We need a palletizing robot for small food and feed packers who still stack by hand. Picture a four-axis SCARA arm on a floor-standing column, with the conveyor straight ahead and a pallet on each side, so 90° of swing either way. It carries 130 kg at the tool flange, gripper included, at 2,350 mm reach, with 2,200 mm of vertical stroke. The flange must get down to 400 mm off the floor. Aim for four picks a minute, each with about 2 m of up-and-down in all, and cases landing within 3 mm of the same spot. If the power fails, the load stays up.

The halls are dry but full of cardboard and flour dust, and they run two shifts. Ceilings are 3.7 m. What stands on the floor has to fit a 900 mm square, and the customers' trucks can't lift more than 1,300 kg. Grippers come with an ISO 9409-1-125-6-M10 face and want air at 7 bar, plus 24 V and signals, near the wrist. The supply is 400 V three-phase, 6.5 kW at most. Live parts need IP40. The control cabinet is a separate job and stands beside the robot.

We're a start-up with five customers waiting, and the first machines should be stacking for them this autumn. After that I expect 60 a year. A steel fabricator will build them. Their machines take single pieces up to 3 m long, and we have no money for patterns or moulds. I'd like to build the robot, without the cabinet, for under €30,000. Expect details to change after the first few months in the field, so don't lock us in.

## Design

**What the load does**

The payload pulls 130 × 9.81 = 1,275 N at 2.35 m, which is 3.0 kN m about the column. With my estimate of the arm's own mass this becomes about 4.9 kN m. The loaded arm's inertia is 130 × 2.35² = 718 kg m² from the payload, and about 970 in all. These two figures size the column, its bearing and its drive.

**Decisions**

1. **The whole column turns.** The alternative is a fixed column with the shoulder on the carriage. The lift would then carry a third large drive, and the rails would see the load from changing sides. With a turning column the first arm always points straight away from the rails. The arm is 1,050 mm to the elbow and 1,300 mm on to the wrist.

2. **The forearm hangs under the fixed arm.** The flange then reaches 335 mm above the floor. On top of the arm it would sit about 250 mm higher and miss the 400 mm, unless the wrist had a long neck.

3. **The stroke sets the height.** From the bellows shelf at 360 mm I add 118 for closed bellows, 432 for the carriage, 2,206 of travel between buffers and 118 for the upper bellows. That gives 3,234 mm. Top plate and sheave hood make it 3,325.

4. **The column is a 300 mm square box of 8 mm S235.** It is two pressed channels 2,884 mm long, within the fabricator's 3 m. I = (300⁴ − 284⁴)/12 = 1.33 × 10⁸ mm⁴, so with the carriage high the column's bending lowers the tool by about 1 mm, before the notch at its foot is counted. A 200 mm box with the same wall would bend 3.5 times as much and has no room for a counterweight 260 mm wide.

5. **A rack lifts the carriage.** A toothed belt is cheaper, but if it breaks, the motor's brake holds nothing. A pinion of 72 mm pitch diameter on a 30:1 gearbox gives 9.55 × 30 × 0.94 / 0.036 = 7.5 kN. The 16 N m brake holds 13 kN before losses. Arm and payload weigh about 3.4 kN, so the load stays up even without the counterweight.

6. **The counterweight balances only part of the arm.** Its 25 steel plates, about 114 kg on two ropes, cut the standing load to some 2.3 kN. The empty carriage still pulls down, so the pinion stays on one tooth flank. Balancing the whole arm and half the payload would take some 285 kg and bring the machine close to 1,300 kg.

7. **Four size 35 guide blocks carry the arm.** They stand 320 mm apart in height. About 4.2 kN m on that base is 13 kN for two blocks, or 6.6 kN each against a 49.5 kN rating. The hard stop in 11 adds some 90 × 0.18 / 0.196 / 2 = 41 kN each, so their static rating and the rail screws must still be checked.

8. **A slewing ring with internal teeth turns the column.** It takes the tilt and leaves the middle open for the harness. With 92 teeth on 19 and a 30:1 gearbox, rated torque is 9.55 × 30 × 4.84 × 0.9 = 1,248 N m, rounded down to 1,240, and the peak is limited to 2,300. At rated torque a 90° swing takes about 2.2 s. The gearbox's 3 arcmin comes to 0.42 mm at the tool. An eccentric bush shifts the pinion 0.25 mm either way to take out tooth play.

9. **The elbow hangs on its reducer's own bearings.** Payload alone tilts it by 1,275 × 1.3 = 1.66 kN m, or about 2.1 with the forearm. The 121:1 cycloidal reducer carries 3.43. A planetary gearbox would need a separate large bearing. Rated torque is 9.55 × 121 × 0.8 = 920 N m. The wrist uses a smaller reducer of the same kind, 59:1 and 112 N m. Its 780 N m of tilt allows a load centre 0.6 m off the axis, standing still.

10. **The arms are hollow sections.** The fixed arm is 200 × 100 × 6, with gussets at its root. The forearm is 120 × 80 × 6. At its hatch hole, 610 mm from the elbow, the payload gives 1,275 × 690 / 38,500 = 23 MPa.

11. **Hard stops back up the software.** At full speed the turning arm carries ½ × 970 × 2.27² = 2.5 kJ. A 75 mm pin under the turntable meets a 3 kJ damper at 103°. The 90 kN at a 140 mm lever puts 305 MPa into the pin, close to S355's yield of 325 MPa at that thickness. If the motor still pushes with 2,300 N m, the damper's 60 mm stroke adds 0.75 kJ, which makes 3.25. Damper and pin must be made stronger before release. The elbow's stop pin is a spare part that bends. The wrist has only a software limit.

12. **The harness twists, rolls and then arches over the elbow.** It rises through the ring in a 76 mm tube more than 1 m long and leaves the column's side for a cable carrier. The carrier stands 472 mm out, so that its loop passes turntable and connector box. From the carriage the cables for elbow, wrist and gripper run inside the fixed arm. All but the elbow motor's go on through an arched conduit into the forearm. The air union and a 12-pole socket sit on the forearm near the wrist.

13. **Most dust stays off the guides.** Two bellows of 49 folds cover rails and rack. Closed they are 108 mm long, and they have 118.

**What the shop makes, and what that asks of the shapes**

- Plates, ribs, brackets and covers are laser cut, and bent where needed. A change in the field is a new cutting file. At 60 a year castings would save little, and there is no money for patterns.
- Base, column, fixed arm and forearm are welded and stress relieved. Only then are bearing, rail and reducer seats machined, so each seat needs stock beyond the finished sizes in the program. Rail and rack seats are short lengths, milled in line.
- Adapters, sheaves and the tool flange are turned from C45. Both pinions are hobbed from 16MnCr5, case hardened, and ground in the bore.
- Motors, gearboxes, reducers, slewing ring, guides, rack, bellows and carrier are bought. Column and lift share one type of motor and gearbox, which saves spares. The elbow's 3 kW motor is the same size, but has angled sockets and a stronger brake.

**Order of assembly**

1. Fit rails, rack, buffers and switch dogs to the painted column, and dampers and slewing ring to the base.
2. Bolt the column to the ring. Fit its drive and set the backlash.
3. Slide on the guide blocks, then bolt on the carriage plate and lift drive.
4. Lower in guide rods and counterweight. Close the top and hang the ropes over the sheaves.
5. Fit bellows and shrouds, then bolt on the fixed arm from the front.
6. Draw the elbow and wrist motors' leads up through their housings. Fit the elbow drive, then the forearm with its wrist.
7. Pull in the rest of the harness, fit covers, grease, pin each axis at zero and test the brakes.

For service, nipples grease ring, guide blocks and reducers. A column hatch reaches the counterweight's rope studs when it is lowered. The encoders' battery comes out on its own cover.

**Check against the brief**

- 130 kg at 2,350 mm: to be tested. In normal running, lift, guide blocks and elbow bearings have margin in the sums above; the slewing ring's tilt rating is still to be confirmed.
- Stroke 2,200 mm: met, with 3 mm to each buffer.
- Swing of 90° each way: met, 100°.
- Flange at 400 mm: met, 335 mm.
- Four picks a minute: to be tested. At 222 mm/s, 2 m of lift takes 9 s and two swings 4.4 s, which leaves about 1.6 s of the 15 for gripping and for the lift's starts and stops; to gain more, the controller must overlap lift and swing.
- Within 3 mm: to be tested.
- Load stays up: each motor has a brake; to be tested on the first machine.
- Ceiling 3.7 m: met, 3,325 mm at the hood; with the elbow folded at the top of the stroke, the conduit's arch stays below 3.4 m.
- 900 mm square: met by the 790 mm floor plate. Above it, the cable carrier sweeps a radius of about 590 mm.
- 1,300 kg: to be weighed. The budget is 970 kg, and my sum of the pieces is about 1,110.
- Tool face: met, with six M10 on a 125 mm circle and an 80 mm bore. Air, 24 V and signals near the wrist: provided; hose and cable across the turning wrist are left to the gripper.
- 400 V, 6.5 kW: to be tested. The motors total 9.75 kW, so the controller must limit them together.
- IP40 for live parts: to be tested. A 6 mm gap between bellows and column stays open, so fine dust can reach the guides; a brush strip has to close it.
- Single pieces up to 3 m: met before welding; the longest is a 2,899 mm guide rod. The welded column, which is milled whole, measures 3,104 mm with its stop pin; if the fabricator's mill can't take that, the pin must be bolted on.
- €30,000: not costed. Laser-cut weldments, shared motors and gearboxes, and bought guides serve it.
- Two shifts: not shown. Four picks a minute make 3,840 load cycles in 16 hours; the fatigue life of the arms' welds and the ropes has to be worked out.
- First machines this autumn: open until fabricator and suppliers name their delivery times.

Known weak spots: the top speeds of column (130°/s) and elbow (160°/s) need slightly over the motors' rated 3,000 rpm, and hold for one axis at a time. With the forearm folded to the carrier's side, a wide case would meet the carrier's brackets, so the controller must stop it short.

design.py (build123d, millimetres) builds the pieces and their assembly, and ends with product, the parts list, where each made piece names the folder of its shop programs. Its other words: bodies: what moves as one, the first standing still; joins: how the copies of a body hold; joints: a tree, each at 0 in the pose drawn; stops: copies that meet at the end of a range; couples: gears, screws, belts and cables; cables: drawn only; order: each copy with the way it comes from, and how far; show: about six seconds of the product at work; stands: false if it is held, hung or bolted down; mounted: what a wall, door or bench holds; slings: cloth or cord fast to two bodies; yearly: how many are made in a year; spec: the ratings, loads, sizes and flows of such a product; drives: what moves each axis; tools: tool points with their payload. Part 1 of 5:

FILE: design.py
"""SCH column palletizer: four axes, 130 kg, 2350 mm reach, 2200 mm stroke. The arm points to -x;"near" is -y."""
import math
from collections import namedtuple
from functools import cache

from build123d import *


# ---------------------------------------------------------------- axes
REACH = 2350
ELBOW_X = -1050
WRIST_X = -REACH
PAYLOAD = 130
COLUMN_RANGE, ELBOW_RANGE, WRIST_RANGE = 100, 145, 360
STROKE, LIFT_UP = 2200, 857
OVERRUN = 3  # from each end of the stroke to its buffer
LIFT_TOP, LIFT_BOTTOM = LIFT_UP + OVERRUN, LIFT_UP - STROKE - OVERRUN

# ---------------------------------------------------------------- fits and screws
PLAY = 0.05  # pilots and running fits, taken off the shaft
PRESS, SHRINK = 0.02, 0.04  # seats of dowels and of the sheaves' bearings, and the pinions' bores, are this much under size
WELD_GAP, WELD_BEVEL = 0.4, 3  # a ring that is welded into a tube
LEAD_IN = 1
PITCH = {3: 0.5, 4: 0.7, 5: 0.8, 6: 1, 8: 1.25, 10: 1.5, 12: 1.75, 14: 2, 16: 2, 20: 2.5}
CLEARANCE = {3: 3.4, 4: 4.5, 5: 5.5, 6: 6.6, 8: 9, 10: 11, 12: 13.5, 16: 17}
COUNTERBORE = {8: (15, 9), 12: (20, 13)}  # across and deep, for ISO 4762 heads
CAP_HEAD = {3: 5.5, 4: 7, 5: 8.5, 6: 10, 8: 13, 10: 16, 12: 18}
BUTTON_HEAD = {3: 5.7, 4: 7.6, 5: 9.5, 6: 10.5}
COUNTERSINK = 2.24  # of the thread's diameter, ISO 10642
HEX_KEY = {3: 2.5, 4: 3, 5: 4, 6: 5, 8: 6, 10: 8, 12: 10}
SMALL_KEY = {3: 2, 4: 2.5, 5: 3, 6: 4, 8: 5, 10: 6}
NUTS = {"ISO4032 M8": (8, 13, 6.8, 0), "ISO7040 M16": (16, 24, 14.8, 4.8), "ISO4035 M12x1": (12, 18, 6, 0), "ISO4035 M16x1": (16, 24, 8, 0)}  # thread, flats, hexagon, nylon collar
O_RING_CORD, O_RING_STEP = 2, (2.7, 1.5)  # the step that takes it, wide and deep

# ---------------------------------------------------------------- base
FLOOR, FLOOR_T, FLOOR_R, FLOOR_X = 790, 25, 25, 50
PAD, PAD_T = 145, 12
ANCHOR_D, ANCHOR_EDGE, ANCHOR_PITCH = 26, 42, 55  # M24 floor anchors
FLOOR_TOP = PAD_T + FLOOR_T
DRUM_D, DRUM_T, DRUM_TOP = 640, 8, 299
DRUM_GATE, DRUM_GATE_H = 40, 150  # the harness's way in, degrees wide
LABEL_Z, LABEL_ANGLE = (163, 263), 2  # four tapped holes for a rating plate
SEAT_T, SEAT_BORE, SEAT_TOP, PILOT = 30, 450, 248, 2  # bearing seat
RIB_T, RIB_FROM, RIB_ANGLES = 12, 230, (95, 180, 265)
# J1's stop takes the loaded arm at full reach and speed, 2.5 kJ: 90 kN at the end of a damper's stroke, and 305 MPa in the pin
STOP_ANGLE, STOP_RIB_T, STOP_RIB_FROM = 103, 25, 135
STOP_R, STOP_PIN_D, STOP_PIN_L, STOP_Z = 183, 75, 220, 160
DAMPER_D, DAMPER_H, DAMPER_END, DAMPER_BORE, DAMPER_STROKE, DAMPER_STUD = 90, 100, 72, 40, 60, 20
DAMPER_ANGLE = 180 - STOP_ANGLE - math.degrees(math.asin(DAMPER_STROKE / 2 / STOP_R))  # each lies along the pin's way, square to this radius
DAMPER_FOOT = DAMPER_H + (STOP_PIN_D - DAMPER_STROKE) / 2  # from that radius to its rib
BOX_W, BOX_X, BOX_T = 300, 383, 4
PANEL, PANEL_WINDOW, PANEL_T, PANEL_Z, PANEL_SCREW_PITCH = (276, 120), (236, 96), 5, 103, (256, 45)  # low, so that the carrier's loop passes over the plugs
INLET_Y, INLET_Z, INLET, INLET_CUT, INLET_HOLES = {"power": 48, "signal": -48}, 82, (93, 43, 29), (65, 35), (83, 32)  # size 10B housing
INLET_IN, INLET_FOOT = 25, 4
AIR_AT, AIR_THREAD, AIR_IN = (-95, 125), 16, 20
CLAMP_X, CLAMP, CLAMP_T, CLAMP_CUT, CLAMP_Z, BASE_FRAME = 110, (110, 92), 8, (65, 46), 89, (98, 70, 17)  # they keep the harness's pull and twist off the inlets
EARTH_AT, DRUM_EARTH_ANGLE, DRUM_EARTH_Z, EARTH_TAG_L, EARTH_TAG_T = (95, 125), 6, 208, 16, 1
COLUMN_EARTH, ARM_EARTH = (30, 822), (205, 1790)  # (y, z) under the rear cover and on the carrier's arm
BATTERY_COVER, BATTERY_WINDOW, BATTERY_SCREW_PITCH = (130, 90), (104, 64), (116, 76)
BOARD, BOARD_T, BOARD_Z, BOARD_HOLES, STANDOFF_H = (90, 50), 1.6, 230, (80, 40), 10
BOARD_PLUG, CELL_AT, CELL_PEGS, PEG_D = (28, -12), (-32, 7), [(2.75, 6), (49.25, -6)], 2.6  # an AA holder's pegs, from its plus pin

# ---------------------------------------------------------------- J1: slewing ring and turntable
RING_D, RING_RACE, RING_H, RING_STEP = 614, 546, 50, 6  # crossed-roller slewing ring
RING_PCD, RING_INNER_PCD, RING_BOLTS = 590, 505, 24
RING_MODULE, RING_TEETH, RING_ADDENDUM = 5, 92, 4
RING_Z = SEAT_TOP - PILOT
RING_RECESS, RING_PILOT = RING_RACE + 0.15, RING_RACE - 2 * PLAY
TABLE_D, TABLE_T, TABLE_TOP, TABLE_MARK = 656, 50, 350, (6, 8)
GUARD_D, GUARD_T, GUARD_Z, GUARD_GAP = 76, 2, (290, 1330), 6  # the harness twists in this tube, which the counterweight clears by the gap
GUARD_BUSH_BORE, GUARD_BUSH_L, GUARD_BUSH_LIP = 64, 12, 3
TABLE_BORE = GUARD_D + WELD_GAP
NIPPLE_ANGLE, TEETH_NIPPLE_ANGLE = -60, 35  # for the raceway, and over the teeth beside the pinion
RING_ACCESS_R = 245  # as J1 turns, two plugged holes pass over all the inner ring's bolts and teeth
ZERO_PIN, ZERO_PIN_IN = 8, 8  # each axis is at zero where this pin goes through both of its links
ZERO_LUG_T, ZERO_FOOT, ZERO_LEG, ZERO_LUG_HOLE = 20, (14, 25), (12, 37), 27  # on the far sides of drum and wrist
Pinion = namedtuple("Pinion", "module teeth width length hub backlash")
COLUMN_PINION = Pinion(RING_MODULE, 19, 40, 50, 58, 0.05)
LIFT_PINION = Pinion(3, 24, 30, 49, 58, 0.2)  # the carriage's weight keeps it on one flank
PRESSURE_ANGLE, ROOT_FILLET = 20, 0.5  # the fillet is in modules
HUB_FILLET, KEYWAY_R = 1, 0.5  # so that the quench starts no crack
DRIVE_X = RING_MODULE * (RING_TEETH - COLUMN_PINION.teeth) / 2
DRIVE_POCKET_D, DRIVE_POCKET, DRIVE_Z = 190, 28, 328
# J1's gearbox stands in an eccentric bush. Turned by a peg, it moves the pinion 0.25 in or out, until the backlash is 0.5 mm at the tool
ECCENTRIC, ECCENTRIC_TURN, ECCENTRIC_D, ECCENTRIC_L, ECCENTRIC_FLANGE_D, ECCENTRIC_SLOT, PEG_HOLE, PEG_PCD = 0.5, 30, 124, 12, 186, 12, 5, 177
ECCENTRIC_T, ECCENTRIC_SPIGOT = DRIVE_Z - TABLE_TOP + DRIVE_POCKET, ECCENTRIC_D - 3 * PLAY
WASHER_D, WASHER_T = 52, 8

# ---------------------------------------------------------------- bought drives, to catalogue sizes
Servo = namedtuple("Servo", "frame flange spigot spigot_l pcd screw shaft shaft_l key body neck cap_d cap socket socket_y socket_z plug angled")
LARGE_SERVO = Servo(130, 12, 110, 5, 145, 8, 22, 55, 6, 155, 20, 86, 52, 23, 22, 23, 35, 0)
# The sunk motors have angled sockets, which stand so far off the frame and look down: their plugs go on above the housing's rim
ELBOW_SERVO = LARGE_SERVO._replace(body=175, neck=0, cap=40, socket_z=135, angled=17)
WRIST_SERVO = Servo(80, 8, 70, 3, 90, 6, 19, 35, 6, 150, 0, 80, 20, 12, 12, 77, 18, 11)
LEAD_COVER = (12, 30, 24)  # on the side of a round encoder cap
GEARBOX_L, GEARBOX_D, GEARBOX_ADAPTER = 143, 116, 35
GEARBOX_FLANGE_D, GEARBOX_FLANGE, GEARBOX_PCD = 168, 12, 148
GEARBOX_SPIGOT, GEARBOX_SPIGOT_L = 110, 12
GEARBOX_SHAFT, GEARBOX_SHOULDER, GEARBOX_SHAFT_END, GEARBOX_RATIO = 40, 22, 70, 30
KEY_W, KEY_H, KEY_L, KEY_IN_SHAFT, KEY_IN_HUB, KEY_CHAMFER = 12, 8, 45, 5, 3.3, 0.6  # DIN 6885 for a 40 mm shaft
Reducer = namedtuple("Reducer", "d flange spigot below above pcd screw screws output reach out_pcd out_screw out_screws dowel sun ratio adapter nipple_r")
ELBOW_REDUCER = Reducer(221, 24, 184, 24, 5, 204, 8, 12, 160, 33, 126, 12, 8, 10, 36, 121, 24, 80)
WRIST_REDUCER = Reducer(126, 16, 100, 14, 5, 114, 6, 8, 80, 20, 58, 8, 6, 6, 30, 59, 22, 48)
GREASE_WAY, DRAIN_PLUG_L, DRAIN_PLUG_IN = 3, 8, 5  # grease goes in through the adapter, and out at a plug in the output's middle
OUTPUT_PILOT, DOWEL_IN, DOWEL, FLANGE_DOWEL, GUIDE_DOWEL = 4, 10, (10, 28), (6, 24), (8, 32)
MOTOR_THREAD = 10  # blind in the adapters, so that the reducers' grease stays behind the O-rings

# ---------------------------------------------------------------- column
COLUMN, COLUMN_T, COLUMN_BEND, COLUMN_X, COLUMN_TOP = 300, 8, 12, -10, 3234
COLUMN_H = COLUMN_TOP - TABLE_TOP
FACE_X, BACK_X = COLUMN_X - COLUMN / 2, COLUMN_X + COLUMN / 2
NOTCH_W, NOTCH_H = 176, 450  # the J1 drive stands half in the column
GUSSET_T, GUSSET_W, GUSSET_H, GUSSET_PITCH, LAND = 15, 102, 455, 180, 10
BOSS_X, BOSS_Z, BOSS_D, BOSS_T, BOSS_SPIGOT, BOSS_IN = 35, 2193, 60, 14, 36, 18
PORT_X, PORT_Z, PORT_D, PORT_PCD = 45, 1000, 28, 90  # a plugged spare port, with four tapped holes
SIDE_HOLES = [*((x, 855) for x in range(-110, 91, 50)), *((COLUMN_X, z) for z in range(740, 831, 30)), (5, 605), (43, 605), (43, 447),
              *((-120, z) for z in (567, 597, 2215, 2245))]  # tapped for accessories
ENTRY_FRAME, EXIT_Z = (98, 58, 17), 1560  # size 10B; it grips the harness where that leaves the far side
SERVICE_AT, SERVICE_WINDOW, SERVICE_HATCH, SERVICE_SCREW_PITCH = (950, -75), (140, 90), (170, 120), (77, 106)  # on the far side, at the lowered counterweight's rope studs
COVER_W, COVER_T, COVER_LIP = 190, 2, 26
COVER_PATH = [(BACK_X + 1, 844), (205, 844), (328, 645), (328, 450), (272, 380), (272, TABLE_TOP + 1)]
COVER_SCREW_Y, COVER_SCREW_OUT = 70, 16
CAP_FRONT_X, CAP_BACK_X, CAP_Z, CAP_CHEEK_T, CAP_FRONT_T, TOP_T = -257, 70, 3113, 25, 3, 15
CAP_W = COLUMN + 2 * CAP_CHEEK_T
CAP_Y = (COLUMN + CAP_CHEEK_T) / 2
TOP_SCREW_X, CAP_SCREW_Z = (-225, -95, 45), (3128, 3219)
TOP = COLUMN_TOP + TOP_T
HOOD, HOOD_X, HOOD_T, HOOD_LIP, HOOD_SCREW_PITCH = (200, 300, 76), -120, 2, 24, 120

# ---------------------------------------------------------------- J2: guides, rack and carriage
RAIL_Y, RAIL_Z, RAIL_L, RAIL_PITCH = 98, 417, 2760, 80
RAIL_W, RAIL_H, RAIL_WAIST, RAIL_HEAD, RAIL_SINK = 34, 29, 25, 14, 12  # size 35 profile rail, ISO 12090-1
BLOCK_L, BLOCK_BODY, BLOCK_W, BLOCK_H, BLOCK_GAP, BLOCK_HOLES = 112, 80, 70, 48, 7.5, 50  # its low, narrow block
BLOCK_NIPPLE = (48, 38)  # in the side of its end cap, behind the carriage's cheek
WAY_T, SHOULDER_W, SHOULDER_H = 12, 6, 4  # seats under the rails and the rack, each with a datum shoulder
RAIL_SEATS, RACK_SEATS, SEAT_GAP = 5, 3, 20  # each is welded on in so many lengths, which are then milled in line
RACK, RACK_TEETH, RACK_HOLES, RACK_HOLE_PITCH, RACK_HOLE_Y, RACK_BELOW, RACK_Y = 29, 246, 18, 125, 17, 148, 3
TOOTH_PITCH = math.pi * LIFT_PINION.module
RACK_L = RACK_TEETH * TOOTH_PITCH
PINION_R = LIFT_PINION.module * LIFT_PINION.teeth / 2
PINION_Y, PINION_Z = RACK_Y - PINION_R, 2104
RACK_Z = PINION_Z - RACK_BELOW * TOOTH_PITCH
PLATE_W, PLATE_T, PLATE_Z0, PLATE_Z1 = 292, 24, 1824, 2256
PLATE_Z, PLATE_H = (PLATE_Z0 + PLATE_Z1) / 2, PLATE_Z1 - PLATE_Z0
PLATE_BACK = FACE_X - WAY_T - BLOCK_H
PLATE_FRONT = PLATE_BACK - PLATE_T
BLOCK_Z = (PLATE_Z0 + BLOCK_L / 2, PLATE_Z1 - BLOCK_L / 2)
ACCESS_D, ACCESS_Z, ACCESS_PLUG_L = 50, 2210, 16  # the rack is greased through it
LIFT_ZERO = (2200, 48)  # (z, y) of the zero pin's holes in carriage and column
SHROUD_T, SHROUD_Z0, SHROUD_Z1, APRON_LAP, APRON_SCREW_Y, CHEEK_W, CHEEK_SCREW_Z = 2, 1720, 2307, 18, 122, 83, (1840, 2005, 2224)
VENT_D, VENT_PAIR, VENT_Z = 6, 24, (1735, 1770, 2290)  # the folds that gather behind the aprons breathe through these
LOWER_NEST, UPPER_NEST = PLATE_Z0 - SHROUD_Z0, SHROUD_Z1 - PLATE_Z1  # the closed bellows nest in the shrouds; the lower one is short enough to clear the shelf
LUG, LUG_H, LUG_W, LUG_SCREW_Y, LUG_BRIDGE, LUG_GAP = 40, 30, 122, 24, 16, 3  # each bridges the rack
LUG_Z = (PLATE_Z0 + LUG_H / 2, PLATE_Z1 - LUG_H / 2)
# Driven into a buffer at full speed and force, the carriage goes 9 further, and leaves the bellows 109 of their 118
BUFFER_AT, BUFFER_D, BUFFER_H, BUFFER_STUD, BUFFER_SEAT = (-187, -12), 45, 45, 11, (50, 40)
SENSOR_Y, SENSOR_Z, SENSOR_D, SENSOR_L, SENSOR_GAP = 62, (2040, 2075), 12, 82, 2  # travel switches
DOG_L, DOG_W, DOG_SLOT, DOG_SLOT_AT, DOG_SCREW_PITCH = 80, 16, 34, 59, 16  # each can be set 6 up or down
DOG_Z = {-1: SENSOR_Z[0] + LIFT_UP - STROKE, 1: SENSOR_Z[1] + LIFT_UP}  # the switching edge of the lower and of the upper dog
SHELF_T = 10
SHELF_TOP = TABLE_TOP + SHELF_T
BUFFER_SEAT_H = PLATE_Z0 + LIFT_BOTTOM - BUFFER_H - SHELF_TOP
BELLOWS_W, BELLOWS_FRONT, BELLOWS_BACK, FOLD_PITCH = 290, -243, -166, 34
FOLDS, FOLD, FOLD_SHUT, FOLD_OPEN = 49, 28, 2, 48  # a fold's depth, and its length with its stiffener, closed and open; so deep that the stroke needs few
SKIN = 1
FRAME_T, FOOT_T, FOOT_X, FOOT_SCREW_X = 8, 2, -256, -251  # the bellows' end frames

# ---------------------------------------------------------------- counterweight
ROPE_D, ROPE_Y, ROPE_OUT = 4, 46, 15
SHEAVE_PCD, SHEAVE_D, SHEAVE_W, SHEAVE_SHOULDER, SHEAVE_NOTCH = 120, 128, 22, 2, (30, 52)
BEARING_BORE, BEARING_D, BEARING_W, BEARING_SPLIT = 20, 47, 14, 28.6  # 6204
AXLE_L, AXLE_FLATS, AXLE_FLAT_L, AXLE_SCREWS = 80, 14, 18, 62
CLIP_GROOVE, BORE_CLIP_GROOVE = (19, 1.3), (49.5, 1.85)  # DIN 471 for a 20 mm shaft, DIN 472 for a 47 mm bore
ROPE_X = PLATE_BACK + ROPE_OUT
SHEAVE_X, SHEAVE_Z, WEIGHT_X = ROPE_X + SHEAVE_PCD / 2, TOP + AXLE_FLATS / 2, ROPE_X + SHEAVE_PCD
WEIGHT, WEIGHT_T, WEIGHT_PLATES, WEIGHT_Z, TIE_X = (120, 260), 20, 23, 1260, 22
TIE_L, TIE_OUT = 580, 24  # each rod stands TIE_OUT below the lower yoke; what the plates' tolerance leaves of it stands out above
WEIGHT_TOP = WEIGHT_Z + (WEIGHT_PLATES + 2) * WEIGHT_T
ROD_D, ROD_Y, ROD_IN, ROD_PLAY = 24, 95, 15, 3  # each rod hangs from the top plate, with end play in its seat
BUSH_D, BUSH_OVER, BUSH_BORE, BUSH_FLANGE, BUSH_CHAMFER = 32, 0.04, 25, (39, 3.5), 0.6  # sold oversize for an H7 seat; the rods' 1 mm of play takes up the stack's errors
STUD_THREAD, STUD_SLEEVE = 50, 35

# ---------------------------------------------------------------- fixed arm and elbow
ARM_W, ARM_H, ARM_Z, TUBE_T, TUBE_R = 200, 100, 1901, 6, 12
ARM_TOP, ARM_BOTTOM = ARM_Z + ARM_H / 2, ARM_Z - ARM_H / 2
ROOT_T, ROOT_W, ROOT_Z0, ROOT_Z1 = 19, 280, 1779, 2018
ROOT_WING_Z = PLATE_Z0 + APRON_LAP + 1  # below this it is as wide as the arm
ROOT_X = PLATE_FRONT - ROOT_T
ROOT_BOLTS = [*((z, y) for z in (1880, 1940, 1998) for y in (-122, 122)), (1998, -30), (1998, 30)]  # (z, y); they go in from the front
ROOT_DOWELS = [(ARM_Z, -25), (ARM_Z, 25)]
ARM_L = 704
ARM_SLOT, ARM_SLOT_AT, GROMMET = (34, 62), 40, 3  # the harness's way in
WEB_T, UPPER_GUSSET_L, LOWER_GUSSET_L, WEB_HOLE, WEB_HOLE_AT = 12, 180, 270, 34, (31, 26)
UPPER_GUSSET_Y, LOWER_GUSSET_Y = 88, 50
ARM_RIB_Y, ARM_RIB_L, ARM_RIB_H = 62, 332, 42
ELBOW_D, ELBOW_T, ELBOW_BORE, ELBOW_RIM = 254, 16, 223, 5  # so thick that the payload's coming and going stays at 50 MPa in the arm's welds; its rim is chamfered inside
SLEEVE_Z0, SLEEVE_Z1, ELBOW_SEAT_T = 1838, 2006, 22
SLEEVE_PORT, SLEEVE_PORT_Z = 28, 1931  # for the motor's cables
ZERO_Z, ZERO_T, ZERO_W, ZERO_BASE, ZERO_NOSE, ZERO_END, ZERO_R = 1868, 25, 56, 142, 24, 172, 160
# The stop pin meets the forearm's side ribs at 145.5 degrees. It is a spare part that bends: at 75 kN it takes the loaded forearm's 1 kJ by 150 degrees
ELBOW_STOP_X, ELBOW_STOP_D, ELBOW_STOP_OUT = -869, 32, 60  # it reaches past the rib's whole height
STOP_PAD, STOP_SOCKET, STOP_PAD_GAP = 50, 42, 1  # a square bar across the inside of the arm, with a root gap at each wall
ELBOW_STOP_L = ELBOW_STOP_OUT + TUBE_T + STOP_SOCKET

# ---------------------------------------------------------------- forearm and wrist
HUB_Z0, HUB_Z1, HUB_COVER_T, HUB_T, HUB_COLLAR = 1700, 1826, 4, 26, 5
HUB_WALL, HUB_BORE, FLANGE_BORE = 10, 60, 32
HUB_BEVEL = 15  # the disc is welded from below only, as the seal sits above: this bevel is filled, and capped with a 6 mm fillet
HUB_RING_Z, HUB_RING_T, HUB_RING_BORE = 1722, 20, 160  # keeps the sleeve round where the doubler and the lower ribs bear on it
SEAL_D, SEAL_BORE, SEAL_PRELOAD = 247, 229, 1.5  # stretched onto the hub's collar
FOREARM_W, FOREARM_H, FOREARM_Z, FOREARM_X, FOREARM_L = 120, 80, 1778, -1164, 1142
FOREARM_TOP, FOREARM_BOTTOM = FOREARM_Z + FOREARM_H / 2, FOREARM_Z - FOREARM_H / 2
SIDE_RIB_Z, SIDE_RIB_W, SIDE_RIB_END = (1756, 1800), (28, 10), 410
DOUBLER_W, DOUBLER_END = 94, 435
GLAND_PAD = (100, 84, 12)
HATCH_X, HATCH, HATCH_T, HATCH_HOLE, HATCH_PCD = -1660, (64, 84), 3, 44, 64
AIR_X, AIR_COVER_D = -2118, 78
TOOL_SOCKET_FLANGE, TOOL_SOCKET_IN = (20, 4), 13  # the gripper's 24 V and signals, in the cover under the forearm
WRIST_D, WRIST_BORE, WRIST_Z0, WRIST_Z1, WRIST_LIP, WRIST_PORT, WRIST_PORT_Z = 142, 128, 1728, 1835, 12, 18, 1800
SKIRT_D, SKIRT_H = 126, 12  # guards the reducer's seal
FLANGE_D, FLANGE_Z, FLANGE_T, FLANGE_NECK = 166, 1678, 37, 96
TOOL_PCD, TOOL_SPIGOT, TOOL_STEP, TOOL_BORE, TOOL_RECESS, TOOL_DOWEL = 125, 160, 6, 80, 8, 10  # ISO 9409-1-125-6-M10
FLANGE_H = WRIST_Z0 + WRIST_LIP - WRIST_REDUCER.reach + OUTPUT_PILOT - FLANGE_Z

# ---------------------------------------------------------------- conduit and cable carrier
CONDUIT_D, CONDUIT_X, CONDUIT_TOP = 42.5, (-855, -1305), 2396
GLAND_D, GLAND_H, GLAND_FLANGE, GLAND_PCD, GLAND_HOLE, GLAND_BORE = 52, 42, (74, 8), 64, 42, 36
CARRIER, CARRIER_T, CARRIER_R = (68, 100), 6, 125
BRACKET_T, BRACKET_Z0, BRACKET_Z1, BRACKET_CHEEK_Z, BRACKET_LIP = 4, 1597, 1889, 1660, (36, 46)
BRACKET_WEB_Y, BRACKET_NOTCH_Y, BRACKET_NOTCH_Z = 310, 378, (1724, 1835)  # the folded forearm passes through the notch, clear to 150 degrees
CARRIER_ARM_H, CARRIER_ARM_KNEE = 32, 160
CARRIER_X, CARRIER_Y, LOOP_Z = ROOT_X + BRACKET_T + CARRIER[0] / 2, 472, 946  # it stands out so far that its loop passes turntable and connector box
FIXED_RUN_X = CARRIER_X + 2 * CARRIER_R
MOVING_END_Z, FIXED_END_Z, END_LINK, COMB, CARRIER_SCREWS = 1653, 1480, 30, (3, 20), (14, 50)
ANCHOR_Z = (1420, 1635)  # the carrier's fixed bracket

# The harness lies in two rows at the carrier's inner wall. In the base and the guard tube, the column's own cables make a third row behind them
Lane = namedtuple("Lane", "d at out")  # a cable's diameter, its distance from the inner wall, and its row's from the middle
LANE_GAP, ROW_OUT, COLUMN_ROW_OUT, COLUMN_ROW_AT = 1, 8, 22, 12


def lanes(out, cables, start=0):
    return {name: Lane(d, start + sum(list(cables.values())[:k]) + k * LANE_GAP + d / 2, out) for k, (name, d) in enumerate(cables.items())}


LANES = {**lanes(ROW_OUT, {"elbow power": 12, "wrist power": 8, "elbow encoder": 7, "wrist encoder": 7, "air": 10}),
         **lanes(-ROW_OUT, {"lift power": 12, "arm earth": 4, "forearm earth": 4, "tool": 6, "lower switch": 5, "upper switch": 5, "lift encoder": 7})}
COLUMN_LANES = lanes(COLUMN_ROW_OUT, {"column power": 12, "column earth": 4, "column encoder": 7}, COLUMN_ROW_AT)
HARNESS_W = max(lane.at + lane.d / 2 for lane in LANES.values())

# ---------------------------------------------------------------- circlips DIN 471 and DIN 472, and grease nipple DIN 71412, as sold
INTERNAL_CIRCLIP_T = 1.75  # ring thickness
INTERNAL_CIRCLIP_LUG = 6.4  # height of the lugs, across the ring
INTERNAL_CIRCLIP_B = 4.4  # ring's width opposite the gap
INTERNAL_CIRCLIP_HOLE = 2.5  # plier holes
INTERNAL_CIRCLIP_GROOVE = 49.5  # groove diameter
INTERNAL_CIRCLIP_GAP = 7.3  # gap between the lugs, fitted
EXTERNAL_CIRCLIP_T = 1.2  # ring thickness
EXTERNAL_CIRCLIP_LUG = 4  # height of the lugs, across the ring
EXTERNAL_CIRCLIP_B = 2.6  # ring's width opposite the gap
EXTERNAL_CIRCLIP_HOLE = 2  # plier holes
EXTERNAL_CIRCLIP_WIDE = 4  # width of a lug, along the ring
EXTERNAL_CIRCLIP_GROOVE = 19  # groove diameter
EXTERNAL_CIRCLIP_GAP = 3.6  # gap between the lugs, fitted
GREASE_NIPPLE_D, BLOCK_NIPPLE_D = 8, 6  # threads, major diameter, both of 1 mm pitch; the hexagon is 1 more across flats
GREASE_NIPPLE_DEEP = 5.5  # length of the thread
GREASE_NIPPLE_BODY = 3  # height of the hexagon
GREASE_NIPPLE_HEAD = 6.5  # diameter of the head's bead, which the coupler grips

UP, DOWN, FRONT, REAR, NEAR, FAR = (0, 0, 1), (0, 0, -1), (-1, 0, 0), (1, 0, 0), (0, -1, 0), (0, 1, 0)
ON = (Align.CENTER, Align.CENTER, Align.MIN)
UNDER = (Align.CENTER, Align.CENTER, Align.MAX)


# ================================================================ patterns and common features
def polar(r, angle):
    return r * math.cos(math.radians(angle)), r * math.sin(math.radians(angle))


def circle_of(pcd, count, start=0):
    return [polar(pcd / 2, start + 360 * k / count) for k in range(count)]


def corners(dx, dy, x=0, y=0):
    return [(x + i * dx / 2, y + j * dy / 2) for i in (-1, 1) for j in (-1, 1)]


def row(pitch, count):
    return [pitch * (k - (count - 1) / 2) for k in range(count)]


def chord(d, y):
    """How far along x a circle of diameter d reaches at y."""
    return math.sqrt(d * d / 4 - y * y)


def face(origin, out, x_dir):
    return Plane(origin=origin, z_dir=out, x_dir=x_dir)


def top(z):
    return Plane.XY.offset(z)


def under(z=0):
    """A face that looks down; its y runs against the piece's."""
    return face((0, 0, z), DOWN, REAR)


# A set of like holes in one face. kind: plain, ream, tap, counterbore or countersink (the last three by their screw); depth: the wall, or that of a blind hole.
Holes = namedtuple("Holes", "face points kind size depth blind pitch", defaults=(False, None))


def tap_drill(holes):
    """The core hole under a thread: diameter and depth."""
    pitch = holes.pitch or PITCH[holes.size]
    return math.ceil(round(10 * (holes.size - pitch), 6)) / 10, holes.depth + 3 * pitch * holes.blind


def ream_drill(holes):
    """The hole that a reamer finishes: diameter and depth."""
    return round(holes.size - 0.2, 1), holes.depth + 0.5 * holes.blind


def drill(*sets):
    """Cuts these sets of holes in the part that is being built."""
    for holes in sets:
        d = CLEARANCE[holes.size] if holes.kind in ("counterbore", "countersink") else holes.size
        with Locations(holes.face), Locations(*holes.points):
            Cylinder(d / 2, holes.depth, align=UNDER, mode=Mode.SUBTRACT)
            if holes.kind in ("tap", "ream") and holes.blind:
                core, depth = tap_drill(holes) if holes.kind == "tap" else ream_drill(holes)
                Cylinder(core / 2, depth, align=UNDER, mode=Mode.SUBTRACT)
            if holes.kind == "counterbore":
                across, deep = COUNTERBORE[holes.size]
                Cylinder(across / 2, deep, align=UNDER, mode=Mode.SUBTRACT)
            if holes.kind == "countersink":
                r = COUNTERSINK * holes.size / 2
                Cone(d / 2, r, r - d / 2, align=UNDER, mode=Mode.SUBTRACT)


def folded(path, t, r):
    """The section of a sheet t thick whose middle follows path, bent to the inside radius r."""
    with BuildSketch() as section:
        with BuildLine():
            FilletPolyline(*path, radius=r + t / 2)
        trace(line_width=t)
    return section.sketch


def turned(profile):
    """The half section of a round piece about z, from its (radius, z) corners."""
    with BuildSketch(Plane.XZ) as section:
        with BuildLine():
            Polyline(*profile, close=True)
        make_face()
    return section.sketch


def stepped(*steps):
    """(radius, z) corners along a run of (diameter, from, to) steps."""
    return [(d / 2, z) for d, *ends in steps for z in ends]


def tube_section(w, h):
    with BuildSketch() as section:
        RectangleRounded(w, h, TUBE_R)
        RectangleRounded(w - 2 * TUBE_T, h - 2 * TUBE_T, TUBE_R - TUBE_T, mode=Mode.SUBTRACT)
    return section.sketch


def involute(module, teeth, inner, outer, thinning):
    """A toothed disc from the radius inner to outer, with a tooth on +x."""
    pitch_r, alpha = module * teeth / 2, math.radians(PRESSURE_ANGLE)
    base = pitch_r * math.cos(alpha)

    def half(r):
        a = math.acos(min(base / r, 1))
        return math.degrees((math.pi * module / 2 - thinning) / (2 * pitch_r) + math.tan(alpha) - alpha - math.tan(a) + a)

    start = max(inner, base)
    flank = [start + (outer - start) * f for f in (0, 0.12, 0.35, 0.65, 1)]
    edges = []
    for k in range(teeth):
        at, on = 360 * k / teeth, 360 * (k + 1) / teeth
        for side in (-1, 1):
            points = [polar(r, at + side * half(r)) for r in flank]
            if start > inner:
                edges += [Edge.make_line(polar(inner, at + side * half(inner)), points[0]), Edge.make_three_point_arc(*points[:3]), Edge.make_three_point_arc(*points[2:])]
            else:
                edges.append(Edge.make_three_point_arc(points[0], points[3], points[4]))
        edges.append(Edge.make_three_point_arc(polar(outer, at - half(outer)), polar(outer, at), polar(outer, at + half(outer))))
        edges.append(Edge.make_three_point_arc(polar(inner, at + half(inner)), polar(inner, (at + on) / 2), polar(inner, on - half(inner))))
    return Face(Wire.combine(edges)[0])


# ================================================================ base
ANCHORS = [(-ANCHOR_EDGE, -ANCHOR_EDGE), (-ANCHOR_EDGE - ANCHOR_PITCH, -ANCHOR_EDGE), (-ANCHOR_EDGE, -ANCHOR_EDGE - ANCHOR_PITCH)]
FLOOR_CORNERS = [Rot(Z=a) * Pos(FLOOR / 2, FLOOR / 2) for a in range(0, 360, 90)]


@cache
def make_floor_plate():
    with BuildPart() as plate:
        with BuildSketch():
            RectangleRounded(FLOOR, FLOOR, FLOOR_R)
            with Locations(*FLOOR_CORNERS), Locations(*ANCHORS):
                Circle(ANCHOR_D / 2, mode=Mode.SUBTRACT)
        extrude(amount=FLOOR_T)
    return plate.part


@cache
def make_foot_pad():
    with BuildPart() as pad:
        with BuildSketch() as outline:
            Rectangle(PAD, PAD, align=Align.MAX)
            fillet(outline.vertices().sort_by_distance((0, 0, 0))[0], FLOOR_R)
            with Locations(*ANCHORS):
                Circle(ANCHOR_D / 2, mode=Mode.SUBTRACT)
        extrude(amount=PAD_T)
    return pad.part


DRUM_H = DRUM_TOP - FLOOR_TOP
DRUM_HOLES = [Holes(face((*polar(DRUM_D / 2, a), -FLOOR_TOP), (*polar(1, a), 0), DOWN), [(-z, 0) for z in heights], "tap", 5, DRUM_T + 1)
              for a, heights in ((180 - LABEL_ANGLE, LABEL_Z), (180 + LABEL_ANGLE, LABEL_Z), (DRUM_EARTH_ANGLE, [DRUM_EARTH_Z]))]


@cache
def make_drum():
    with BuildPart() as drum:
        with BuildSketch():
            Circle(DRUM_D / 2)
            Circle(DRUM_D / 2 - DRUM_T, mode=Mode.SUBTRACT)
        extrude(amount=DRUM_H)
        with BuildSketch():
            Polygon((0, 0), polar(DRUM_D, -DRUM_GATE / 2), polar(DRUM_D, DRUM_GATE / 2), align=None)
        extrude(amount=DRUM_GATE_H, mode=Mode.SUBTRACT)
        drill(*DRUM_HOLES)
    return drum.part


RIB_H = SEAT_TOP - SEAT_T - FLOOR_TOP
SEAT_D = DRUM_D - 2 * DRUM_T - WELD_GAP
DAMPER_R = chord(2 * STOP_R, DAMPER_STROKE / 2)
STOP_RIB_HOLES = [Holes(top(STOP_RIB_T), [(DAMPER_R, STOP_Z - FLOOR_TOP)], "tap", 12, STOP_RIB_T)]


def rib_outline(start, y):
    """A rib under the bearing seat, x outward, whose further face lies y off the axis; its outer corners clear the drum's welds."""
    with BuildSketch() as outline:
        with Locations((start, 0)):
            Rectangle(chord(SEAT_D, y) - start, RIB_H, align=Align.MIN)
        chamfer(outline.vertices().group_by(Axis.X)[-1], LAND)
    return outline.sketch


@cache
def make_drum_rib():
    with BuildPart() as rib:
        extrude(rib_outline(RIB_FROM, RIB_T / 2), RIB_T)
    return rib.part


@cache
def make_stop_rib():
    with BuildPart() as rib:
        extrude(rib_outline(STOP_RIB_FROM, DAMPER_FOOT + STOP_RIB_T), STOP_RIB_T)
        drill(*STOP_RIB_HOLES)
    return rib.part


CLAMP_PLATE_HOLES = [Holes(top(CLAMP_T), corners(*INLET_HOLES), "tap", 5, CLAMP_T)]


@cache
def make_clamp_plate():
    """Stands on the floor plate; drawn about the middle of its window."""
    with BuildPart() as plate:
        with BuildSketch():
            with Locations((0, FLOOR_TOP - CLAMP_Z)):
                Rectangle(*CLAMP, align=(Align.CENTER, Align.MIN))
            RectangleRounded(*CLAMP_CUT, 3, mode=Mode.SUBTRACT)
        extrude(amount=CLAMP_T)
        drill(*CLAMP_PLATE_HOLES)
    return plate.part


ZERO_LUG_HOLES = [Holes(face((ZERO_FOOT[0] + ZERO_LEG[0], ZERO_LUG_HOLE, 0), REAR, FAR), [(0, 0)], "ream", ZERO_PIN, ZERO_LEG[0])]


@cache
def make_zero_lug():
    """Its foot is welded on a housing, whose end lies on y = 0; its leg reaches past the rim that turns there."""
    with BuildPart() as lug:
        with BuildSketch():
            Rectangle(*ZERO_FOOT, align=(Align.MIN, Align.MAX))
            with Locations((ZERO_FOOT[0], -ZERO_FOOT[1])):
                Rectangle(ZERO_LEG[0], ZERO_FOOT[1] + ZERO_LEG[1], align=Align.MIN)
        extrude(amount=ZERO_LUG_T / 2, both=True)
        drill(*ZERO_LUG_HOLES)
    return lug.part


INNER_BOLTS = circle_of(RING_INNER_PCD, RING_BOLTS, 180 / RING_BOLTS)
OUTER_BOLTS = circle_of(RING_PCD, RING_BOLTS, 180 / RING_BOLTS)
DRAIN_HOLES = Holes(top(SEAT_T), circle_of(RING_PCD, 6, 30), "plain", 8, SEAT_T)  # let old grease out
BEARING_SEAT_HOLES = [Holes(top(SEAT_T - PILOT), INNER_BOLTS, "tap", 12, SEAT_T - PILOT)]


@cache
def make_bearing_seat():
    with BuildPart() as seat:
        Cylinder(SEAT_D / 2, SEAT_T, align=ON)
        Hole(SEAT_BORE / 2)
        with Locations(top(SEAT_T)):
            Cylinder(RING_RECESS / 2, PILOT, align=UNDER, mode=Mode.SUBTRACT)
        drill(*BEARING_SEAT_HOLES, DRAIN_HOLES)
    return seat.part


BOX_H = DRUM_H - BOX_T
BOX_FROM = chord(DRUM_D, BOX_W / 2 - BOX_T)
PANEL_SCREWS = [(y, z) for y in row(PANEL_SCREW_PITCH[0], 2) for z in row(PANEL_SCREW_PITCH[1], 3)]
BATTERY_SCREWS = corners(*BATTERY_SCREW_PITCH)
BOX_BACK = face((BOX_X, 0, -FLOOR_TOP), REAR, FAR)
CONNECTOR_BOX_HOLES = [Holes(BOX_BACK, [(y, at + z) for at, screws in ((PANEL_Z, PANEL_SCREWS), (BOARD_Z, BATTERY_SCREWS)) for y, z in screws], "tap", 4, BOX_T)]


@cache
def make_connector_box():
    x, y = BOX_X - BOX_T / 2, (BOX_W - BOX_T) / 2
    with BuildPart() as box:
        extrude(folded([(BOX_FROM, -y), (x, -y), (x, y), (BOX_FROM, y)], BOX_T, BOX_T), BOX_H, dir=UP)
        with BuildSketch(BOX_BACK):
            for z, window in ((PANEL_Z, PANEL_WINDOW), (BOARD_Z, BATTERY_WINDOW)):
                with Locations((0, z)):
                    RectangleRounded(*window, LAND)
        extrude(amount=-BOX_T, mode=Mode.SUBTRACT)
        drill(*CONNECTOR_BOX_HOLES)
    return box.part


@cache
def make_box_lid():
    with BuildPart() as lid:
        with BuildSketch() as outline:
            with Locations((BOX_X, 0)):
                Rectangle(BOX_X - BOX_FROM, BOX_W, align=(Align.MAX, Align.CENTER))
            fillet(outline.vertices().group_by(Axis.X)[-1], 2 * BOX_T)
            Circle(DRUM_D / 2, mode=Mode.SUBTRACT)
        extrude(amount=BOX_T)
    return lid.part


INLET_AT = {name: (y, INLET_Z - PANEL_Z) for name, y in INLET_Y.items()}
INLET_SCREWS = [p for at in INLET_AT.values() for p in corners(*INLET_HOLES, *at)]
BOARD_SCREWS = corners(*BOARD_HOLES)
AIR_INLET, EARTH_STUD = (AIR_AT[0], AIR_AT[1] - PANEL_Z), (EARTH_AT[0], EARTH_AT[1] - PANEL_Z)
AIR_HOLE = AIR_THREAD + 0.5
CONNECTOR_PLATE_HOLES = [Holes(top(PANEL_T), INLET_SCREWS, "tap", 4, PANEL_T), Holes(top(PANEL_T), [EARTH_STUD], "tap", 5, PANEL_T)]
BATTERY_COVER_HOLES = [Holes(top(PANEL_T), BOARD_SCREWS, "tap", 3, PANEL_T)]


def panel_outline(size, screws):
    with BuildSketch() as outline:
        RectangleRounded(*size, LAND / 2)
        with Locations(*screws):
            Circle(CLEARANCE[4] / 2, mode=Mode.SUBTRACT)
    return outline.sketch


@cache
def make_connector_plate():
    with BuildPart() as plate:
        with BuildSketch():
            add(panel_outline(PANEL, PANEL_SCREWS))
            with Locations(*INLET_AT.values()):
                RectangleRounded(*INLET_CUT, 2, mode=Mode.SUBTRACT)
            with Locations(AIR_INLET):
                Circle(AIR_HOLE / 2, mode=Mode.SUBTRACT)
        extrude(amount=PANEL_T)
        drill(*CONNECTOR_PLATE_HOLES)
    return plate.part


@cache
def make_battery_cover():
    """Carries the board, so that the cell comes out with it while the plugs stay in."""
    with BuildPart() as cover:
        extrude(panel_outline(BATTERY_COVER, BATTERY_SCREWS), PANEL_T)
        drill(*BATTERY_COVER_HOLES)
    return cover.part


@cache
def make_battery_board():
    with BuildPart() as board:
        with BuildSketch():
            Rectangle(*BOARD)
            with Locations(*BOARD_SCREWS):
                Circle(1.6, mode=Mode.SUBTRACT)
            with Locations(CELL_AT), Locations(*CELL_PEGS):
                Circle(PEG_D / 2, mode=Mode.SUBTRACT)
        extrude(amount=BOARD_T)
    return board.part


# ================================================================ turntable and column
GEARBOX_SCREWS = circle_of(GEARBOX_PCD, 4)
COVER_FOOT_SCREWS = [(COVER_PATH[-1][0] + COVER_SCREW_OUT, y) for y in (-COVER_SCREW_Y, COVER_SCREW_Y)]
COVER_TOP_Z = COVER_PATH[0][1] + COVER_SCREW_OUT
NIPPLE_AT = polar(RING_PCD / 2, NIPPLE_ANGLE)
TABLE_NIPPLES = [NIPPLE_AT, polar(RING_MODULE * RING_TEETH / 2, TEETH_NIPPLE_ANGLE)]
TURNTABLE_HOLES = [Holes(top(TABLE_T), OUTER_BOLTS, "counterbore", 12, TABLE_T),
                   Holes(top(TABLE_T), [(WEIGHT_X, -ROD_Y), (WEIGHT_X, ROD_Y)], "plain", ROD_D + 0.5, ROD_IN + ROD_PLAY, True),
                   Holes(top(TABLE_T), [(0, -RING_ACCESS_R), (0, RING_ACCESS_R)], "plain", ACCESS_D, TABLE_T),
                   Holes(top(TABLE_T), COVER_FOOT_SCREWS, "tap", 5, 12, True),
                   Holes(top(TABLE_T), TABLE_NIPPLES, "plain", 5, TABLE_T), Holes(top(TABLE_T), TABLE_NIPPLES, "tap", GREASE_NIPPLE_D, 10, True, 1),
                   Holes(face((0, TABLE_D / 2, DRUM_TOP + ZERO_LUG_HOLE - TABLE_TOP + TABLE_T), FAR, UP), [(0, 0)], "ream", ZERO_PIN, ZERO_PIN_IN, True),
                   Holes(face((-TABLE_D / 2, 0, TABLE_T / 2), FRONT, UP), [(0, 0)], "plain", *TABLE_MARK, True)]
DRIVE_SEAT_HOLES = [Holes(top(TABLE_T - DRIVE_POCKET), [(DRIVE_X + x, y) for x, y in GEARBOX_SCREWS], "tap", 10, TABLE_T - DRIVE_POCKET)]


@cache
def make_turntable():
    with BuildPart() as table:
        revolve(turned(stepped((RING_PILOT, 0, PILOT), (TABLE_D, PILOT, TABLE_T), (TABLE_BORE, TABLE_T, 0))), Axis.Z)
        with Locations((DRIVE_X, -ECCENTRIC, TABLE_T)):
            CounterBoreHole(ECCENTRIC_D / 2, DRIVE_POCKET_D / 2, DRIVE_POCKET)
        with Locations((-STOP_R, 0)):
            Hole((STOP_PIN_D + WELD_GAP) / 2)
        drill(*TURNTABLE_HOLES, *DRIVE_SEAT_HOLES)
    return table.part


@cache
def make_stop_pin():
    """Goes right through the turntable, and is welded on both of its faces."""
    with BuildPart() as pin:
        Cylinder(STOP_PIN_D / 2, STOP_PIN_L, align=ON)
    return pin.part


@cache
def make_guard_tube():
    return make_ring(GUARD_D, GUARD_D - 2 * GUARD_T, GUARD_Z[1] - GUARD_Z[0])


ECCENTRIC_BUSH_HOLES = [Holes(top(ECCENTRIC_T), circle_of(PEG_PCD, 4, 45), "plain", PEG_HOLE, ECCENTRIC_T)]


@cache
def make_eccentric_bush():
    """Its flange lies on z = 0, and is clamped under the gearbox's by the same four screws."""
    with BuildPart() as bush:
        Cylinder(ECCENTRIC_FLANGE_D / 2, ECCENTRIC_T, align=ON)
        Cylinder(ECCENTRIC_SPIGOT / 2, ECCENTRIC_L, align=UNDER)
        chamfer(bush.faces().sort_by(Axis.Z)[0].edges(), LEAD_IN)
        with Locations((0, ECCENTRIC, ECCENTRIC_T)):
            CounterSinkHole(GEARBOX_SPIGOT / 2, GEARBOX_SPIGOT / 2 + LEAD_IN, counter_sink_angle=90)
        with BuildSketch():
            with PolarLocations(0, len(GEARBOX_SCREWS)):
                SlotArc(Edge.make_three_point_arc(*(polar(GEARBOX_PCD / 2, a) for a in row(ECCENTRIC_TURN, 3))), ECCENTRIC_SLOT)
        extrude(amount=ECCENTRIC_T, mode=Mode.SUBTRACT)
        drill(*ECCENTRIC_BUSH_HOLES)
    return bush.part


# The column is two pressed channels, welded along its front and its back. Both are drawn about the J1 axis, from the turntable up.
NEAR_SIDE = face((0, -COLUMN / 2, -TABLE_TOP), NEAR, REAR)
COLUMN_BACK = face((BACK_X, 0, -TABLE_TOP), REAR, FAR)
NEAR_COLUMN_HOLES = [Holes(NEAR_SIDE, SIDE_HOLES + [(PORT_X + x, PORT_Z + z) for x, z in circle_of(PORT_PCD, 4)], "tap", 8, COLUMN_T),
                     Holes(COLUMN_BACK, [(-COVER_SCREW_Y, COVER_TOP_Z)], "tap", 5, COLUMN_T)]
DOG_SCREWS = [(DOG_SLOT_AT + x, 0) for x in row(DOG_SCREW_PITCH, 2)]
FAR_SIDE, COLUMN_FRONT = face((0, COLUMN / 2, -TABLE_TOP), FAR, UP), face((FACE_X, 0, -TABLE_TOP), FRONT, UP)
SERVICE_SCREWS = [(z, x) for z in row(SERVICE_SCREW_PITCH[0], 3) for x in row(SERVICE_SCREW_PITCH[1], 2)]
FAR_COLUMN_HOLES = [Holes(COLUMN_BACK, [(COVER_SCREW_Y, COVER_TOP_Z), COLUMN_EARTH], "tap", 5, COLUMN_T),
                    Holes(COLUMN_FRONT, [(z + way * x, SENSOR_Y) for way, z in DOG_Z.items() for x, _ in DOG_SCREWS], "tap", 5, COLUMN_T),
                    Holes(COLUMN_FRONT, [LIFT_ZERO], "ream", ZERO_PIN, COLUMN_T),
                    Holes(FAR_SIDE, corners(*INLET_HOLES, EXIT_Z, FIXED_RUN_X), "tap", 5, COLUMN_T),
                    Holes(FAR_SIDE, [(SERVICE_AT[0] + z, SERVICE_AT[1] + x) for z, x in SERVICE_SCREWS], "tap", 4, COLUMN_T)]


def column_half(side):
    x0, x1, y = FACE_X + COLUMN_T / 2, BACK_X - COLUMN_T / 2, side * (COLUMN - COLUMN_T) / 2
    with BuildPart() as half:
        extrude(folded([(x0, 0), (x0, y), (x1, y), (x1, 0)], COLUMN_T, COLUMN_BEND), COLUMN_H, dir=UP)
        with BuildSketch(COLUMN_BACK):
            with Locations((0, TABLE_TOP)):
                RectangleRounded(NOTCH_W, 2 * NOTCH_H, 2 * LAND)
        extrude(amount=-COLUMN_T, mode=Mode.SUBTRACT)
        with BuildSketch(Plane.YZ.offset(FACE_X)):
            with Locations((side * (ROPE_Y + SHEAVE_BACK + SHEAVE_W / 2), COLUMN_H)):
                RectangleRounded(SHEAVE_NOTCH[0], 2 * SHEAVE_NOTCH[1], LAND / 2)
        extrude(amount=COLUMN_T, mode=Mode.SUBTRACT)
        with BuildSketch(NEAR_SIDE):
            with Locations((BOSS_X, BOSS_Z)):
                Circle((BOSS_SPIGOT + WELD_GAP) / 2)
            if side < 0:
                with Locations((PORT_X, PORT_Z)):
                    Circle(PORT_D / 2)
            else:
                with Locations((FIXED_RUN_X, EXIT_Z)):
                    RectangleRounded(*INLET_CUT, 3, rotation=90)
                with Locations(SERVICE_AT[::-1]):
                    RectangleRounded(*SERVICE_WINDOW, 2 * LAND, rotation=90)
        extrude(amount=-COLUMN, mode=Mode.SUBTRACT)
        drill(*(NEAR_COLUMN_HOLES if side < 0 else FAR_COLUMN_HOLES))
    return half.part


@cache
def make_near_column_half():
    return column_half(-1)


@cache
def make_far_column_half():
    return column_half(1)


@cache
def make_column_hatch():
    with BuildPart() as hatch:
        extrude(panel_outline(SERVICE_HATCH, SERVICE_SCREWS), HATCH_T)
    return hatch.part


def gusset_outline(length, height, land=LAND):
    """A triangle with its square corner at the origin and blunt tips."""
    with BuildSketch() as outline:
        Polygon((0, 0), (length, 0), (length, land / 2), (land, height), (0, height), align=None)
    return outline.sketch


@cache
def make_foot_gusset():
    with BuildPart() as gusset:
        extrude(gusset_outline(GUSSET_H, GUSSET_W), GUSSET_T)
    return gusset.part


RAIL_HOLES = RAIL_L // RAIL_PITCH + 1
RAIL_SEAT_PITCH, RACK_SEAT_PITCH = RAIL_PITCH * RAIL_HOLES / RAIL_SEATS, RACK_HOLE_PITCH * RACK_HOLES / RACK_SEATS
RAIL_SEAT_L, RACK_SEAT_L, RACK_SEAT_Y = RAIL_SEAT_PITCH - SEAT_GAP, RACK_SEAT_PITCH - SEAT_GAP, RACK / 2 - LIFT_PINION.module
RAIL_SCREWS = [(x, 0) for x in row(RAIL_PITCH, RAIL_HOLES)]
RACK_SCREWS = [(x, RACK_HOLE_Y) for x in row(RACK_HOLE_PITCH, RACK_HOLES)]

RACK_DOWELS = [(x, RACK_HOLE_Y) for x in row(RACK_SEAT_PITCH, RACK_SEATS)]
RAIL_SEAT_HOLES = [Holes(top(WAY_T), [(x, 0) for x in row(RAIL_PITCH, RAIL_HOLES // RAIL_SEATS)], "tap", 8, WAY_T)]
RACK_SEAT_HOLES = [Holes(top(WAY_T), [(x, RACK_SEAT_Y - RACK_HOLE_Y) for x in row(RACK_HOLE_PITCH, RACK_HOLES // RACK_SEATS)], "tap", 8, WAY_T),
                   Holes(top(WAY_T), [(0, RACK_SEAT_Y - RACK_HOLE_Y)], "ream", GUIDE_DOWEL[0] - PRESS, WAY_T)]


def way(length, width, holes):
    """A seat about the middle of what lies on it, with its shoulder toward -y."""
    with BuildPart() as seat:
        Box(length, width, WAY_T, align=ON)
        with Locations((0, -(width + SHOULDER_W) / 2)):
            Box(length, SHOULDER_W, WAY_T + SHOULDER_H, align=ON)
        drill(*holes)
    return seat.part


@cache
def make_rail_seat():
    return way(RAIL_SEAT_L, RAIL_W, RAIL_SEAT_HOLES)


@cache
def make_rack_seat():
    return way(RACK_SEAT_L, RACK, RACK_SEAT_HOLES)


BUFFER_SEAT_HOLES = [Holes(top(BUFFER_SEAT_H), [(BUFFER_AT[0] - FACE_X, 0)], "tap", 8, 16, True)]


@cache
def make_buffer_seat():
    """Its back lies on x = 0, against the column's face."""
    with BuildPart() as seat:
        Box(*BUFFER_SEAT, BUFFER_SEAT_H, align=(Align.MAX, Align.CENTER, Align.MIN))
        drill(*BUFFER_SEAT_HOLES)
    return seat.part


@cache
def make_switch_dog():
    """Its switching edge lies on x = 0."""
    with BuildPart() as dog:
        with BuildSketch():
            Rectangle(DOG_L, DOG_W, align=(Align.MIN, Align.CENTER))
            with Locations((DOG_SLOT_AT, 0)):
                RectangleRounded(DOG_SLOT, CLEARANCE[5], 2.5, mode=Mode.SUBTRACT)
        extrude(amount=WAY_T)
    return dog.part


FOOT_SCREWS = [(FOOT_SCREW_X, y) for y in row(APRON_SCREW_Y, 3)]
BELLOWS_SHELF_HOLES = [Holes(top(SHELF_T), FOOT_SCREWS, "tap", 4, SHELF_T)]


@cache
def make_bellows_shelf():
    with BuildPart() as shelf:
        with BuildSketch() as outline:
            with Locations((FACE_X, 0)):
                Rectangle(FACE_X - FOOT_X, BELLOWS_W, align=(Align.MAX, Align.CENTER))
            fillet(outline.vertices().group_by(Axis.X)[0], LAND)
        extrude(amount=SHELF_T)
        drill(*BELLOWS_SHELF_HOLES)
    return shelf.part


CAP_L, CAP_H = CAP_BACK_X - CAP_FRONT_X, COLUMN_TOP - CAP_Z
CAP_CHEEK_HOLES = [Holes(face((-CAP_FRONT_X, CAP_H, CAP_CHEEK_T / 2), FAR, REAR), [(x, 0) for x in TOP_SCREW_X], "tap", 8, 16, True),
                   Holes(face((0, -CAP_Z, CAP_CHEEK_T / 2), FRONT, FAR), [(z, 0) for z in CAP_SCREW_Z], "tap", 5, 12, True)]


@cache
def make_cap_cheek():
    with BuildPart() as cheek:
        Box(CAP_L, CAP_H, CAP_CHEEK_T, align=Align.MIN)
        drill(*CAP_CHEEK_HOLES)
    return cheek.part


CAP_SCREWS = [(z - CAP_Z, y) for z in CAP_SCREW_Z for y in (-CAP_Y, CAP_Y)]


@cache
def make_cap_front():
    with BuildPart() as front:
        with BuildSketch():
            RectangleRounded(TOP - CAP_Z, CAP_W, 2, align=(Align.MIN, Align.CENTER))
            with Locations(*CAP_SCREWS):
                Circle(CLEARANCE[5] / 2, mode=Mode.SUBTRACT)
        extrude(amount=CAP_FRONT_T)
    return front.part


TOP_SCREWS = [(x, y) for x in TOP_SCREW_X for y in (-CAP_Y, CAP_Y)]
ROD_SCREWS = [(WEIGHT_X, -ROD_Y), (WEIGHT_X, ROD_Y)]
AXLE_SCREW_POINTS = [(SHEAVE_X, y + dy) for y in (-ROPE_Y, ROPE_Y) for dy in row(AXLE_SCREWS, 2)]
HOOD_SCREWS = [(HOOD_X + (HOOD[0] + HOOD_LIP) / 2 + HOOD_T, y) for y in row(HOOD_SCREW_PITCH, 3)]
TOP_PLATE_HOLES = [Holes(top(TOP_T), TOP_SCREWS + ROD_SCREWS, "countersink", 8, TOP_T), Holes(top(TOP_T), AXLE_SCREW_POINTS, "tap", 8, TOP_T),
                   Holes(top(TOP_T), HOOD_SCREWS, "tap", 5, TOP_T), Holes(top(TOP_T), FOOT_SCREWS, "tap", 4, TOP_T)]


@cache
def make_top_plate():
    with BuildPart() as plate:
        with BuildSketch():
            with Locations((COLUMN_X, 0)):
                RectangleRounded(COLUMN, COLUMN, COLUMN_BEND + COLUMN_T)
            with Locations((CAP_FRONT_X, 0)):
                Rectangle(CAP_L, CAP_W, align=(Align.MIN, Align.CENTER))
            with Locations((SHEAVE_X, -ROPE_Y), (SHEAVE_X, ROPE_Y)):
                RectangleRounded(SHEAVE_D + LAND, AXLE_L - 2 * AXLE_FLAT_L + 2, 6, mode=Mode.SUBTRACT)
        extrude(amount=TOP_T)
        drill(*TOP_PLATE_HOLES)
    return plate.part


@cache
def make_sheave_hood():
    """The box on the column's top: four walls folded down, and a lip at the back for its screws."""
    (l, w, h), t = HOOD, HOOD_T
    x, y, z = (l - t) / 2, (w - t) / 2, h - t / 2
    with BuildPart() as hood:
        extrude(Plane.XZ * folded([(-x, 0), (-x, z), (x, z), (x, t / 2), (l / 2 + HOOD_LIP, t / 2)], t, t), w / 2 - 3 * t, both=True)
        extrude(Plane.YZ * folded([(-y, 0), (-y, z), (y, z), (y, 0)], t, t), l / 2 - 3 * t, both=True)
        with Locations((0, -y, 0), (0, y, 0)):  # the side walls reach round to close the corners
            Box(l, t, h - 4 * t, align=ON)
        with Locations((-x, 0, 0)):
            Box(t, w - 3 * t, h - 4 * t, align=ON)
        with Locations(*((px - HOOD_X, py, 0) for px, py in HOOD_SCREWS)):
            Cylinder(CLEARANCE[5] / 2, t, align=ON, mode=Mode.SUBTRACT)
    return hood.part


@cache
def make_cover_back():
    (x0, z0), (x1, z1) = COVER_PATH[0], COVER_PATH[-1]
    with BuildPart() as back:
        extrude(Plane.XZ * folded([(x0, z0 + COVER_LIP), *COVER_PATH, (x1 + COVER_LIP, z1)], COVER_T, COVER_T), COVER_W / 2, both=True)
        drill(Holes(top(TABLE_TOP + COVER_T), COVER_FOOT_SCREWS, "plain", CLEARANCE[5], COVER_T),
              Holes(Plane.YZ.offset(BACK_X + COVER_T), [(y, COVER_TOP_Z) for _, y in COVER_FOOT_SCREWS], "plain", CLEARANCE[5], COVER_T))
    return back.part


@cache
def make_cover_side():
    with BuildPart() as side:
        with BuildSketch():
            Polygon((COVER_PATH[0][0], COVER_PATH[-1][1]), *COVER_PATH[::-1], align=None)
        extrude(amount=COVER_T)
    return side.part


HOIST_BOSS_HOLES = [Holes(top(BOSS_T), [(0, 0)], "tap", 20, BOSS_T + BOSS_IN)]


@cache
def make_hoist_boss():
    with BuildPart() as boss:
        Cylinder(BOSS_D / 2, BOSS_T, align=ON)
        Cylinder(BOSS_SPIGOT / 2, BOSS_IN, align=UNDER)
        chamfer(boss.edges().filter_by(GeomType.CIRCLE).sort_by(Axis.Z)[0], LEAD_IN)
        chamfer(boss.edges().filter_by(GeomType.CIRCLE).sort_by(Axis.Z)[-1], LEAD_IN)
        drill(*HOIST_BOSS_HOLES)
    return boss.part


BRACKET_START, BRACKET_END = (CARRIER_Y + side * (CARRIER[1] / 2 + 1 + BRACKET_T) for side in (-1, 1))


def carrier_screws(end_z):
    """(z, y) of the four screws of one end of the carrier."""
    return corners(*CARRIER_SCREWS, end_z - END_LINK / 2, CARRIER_Y)
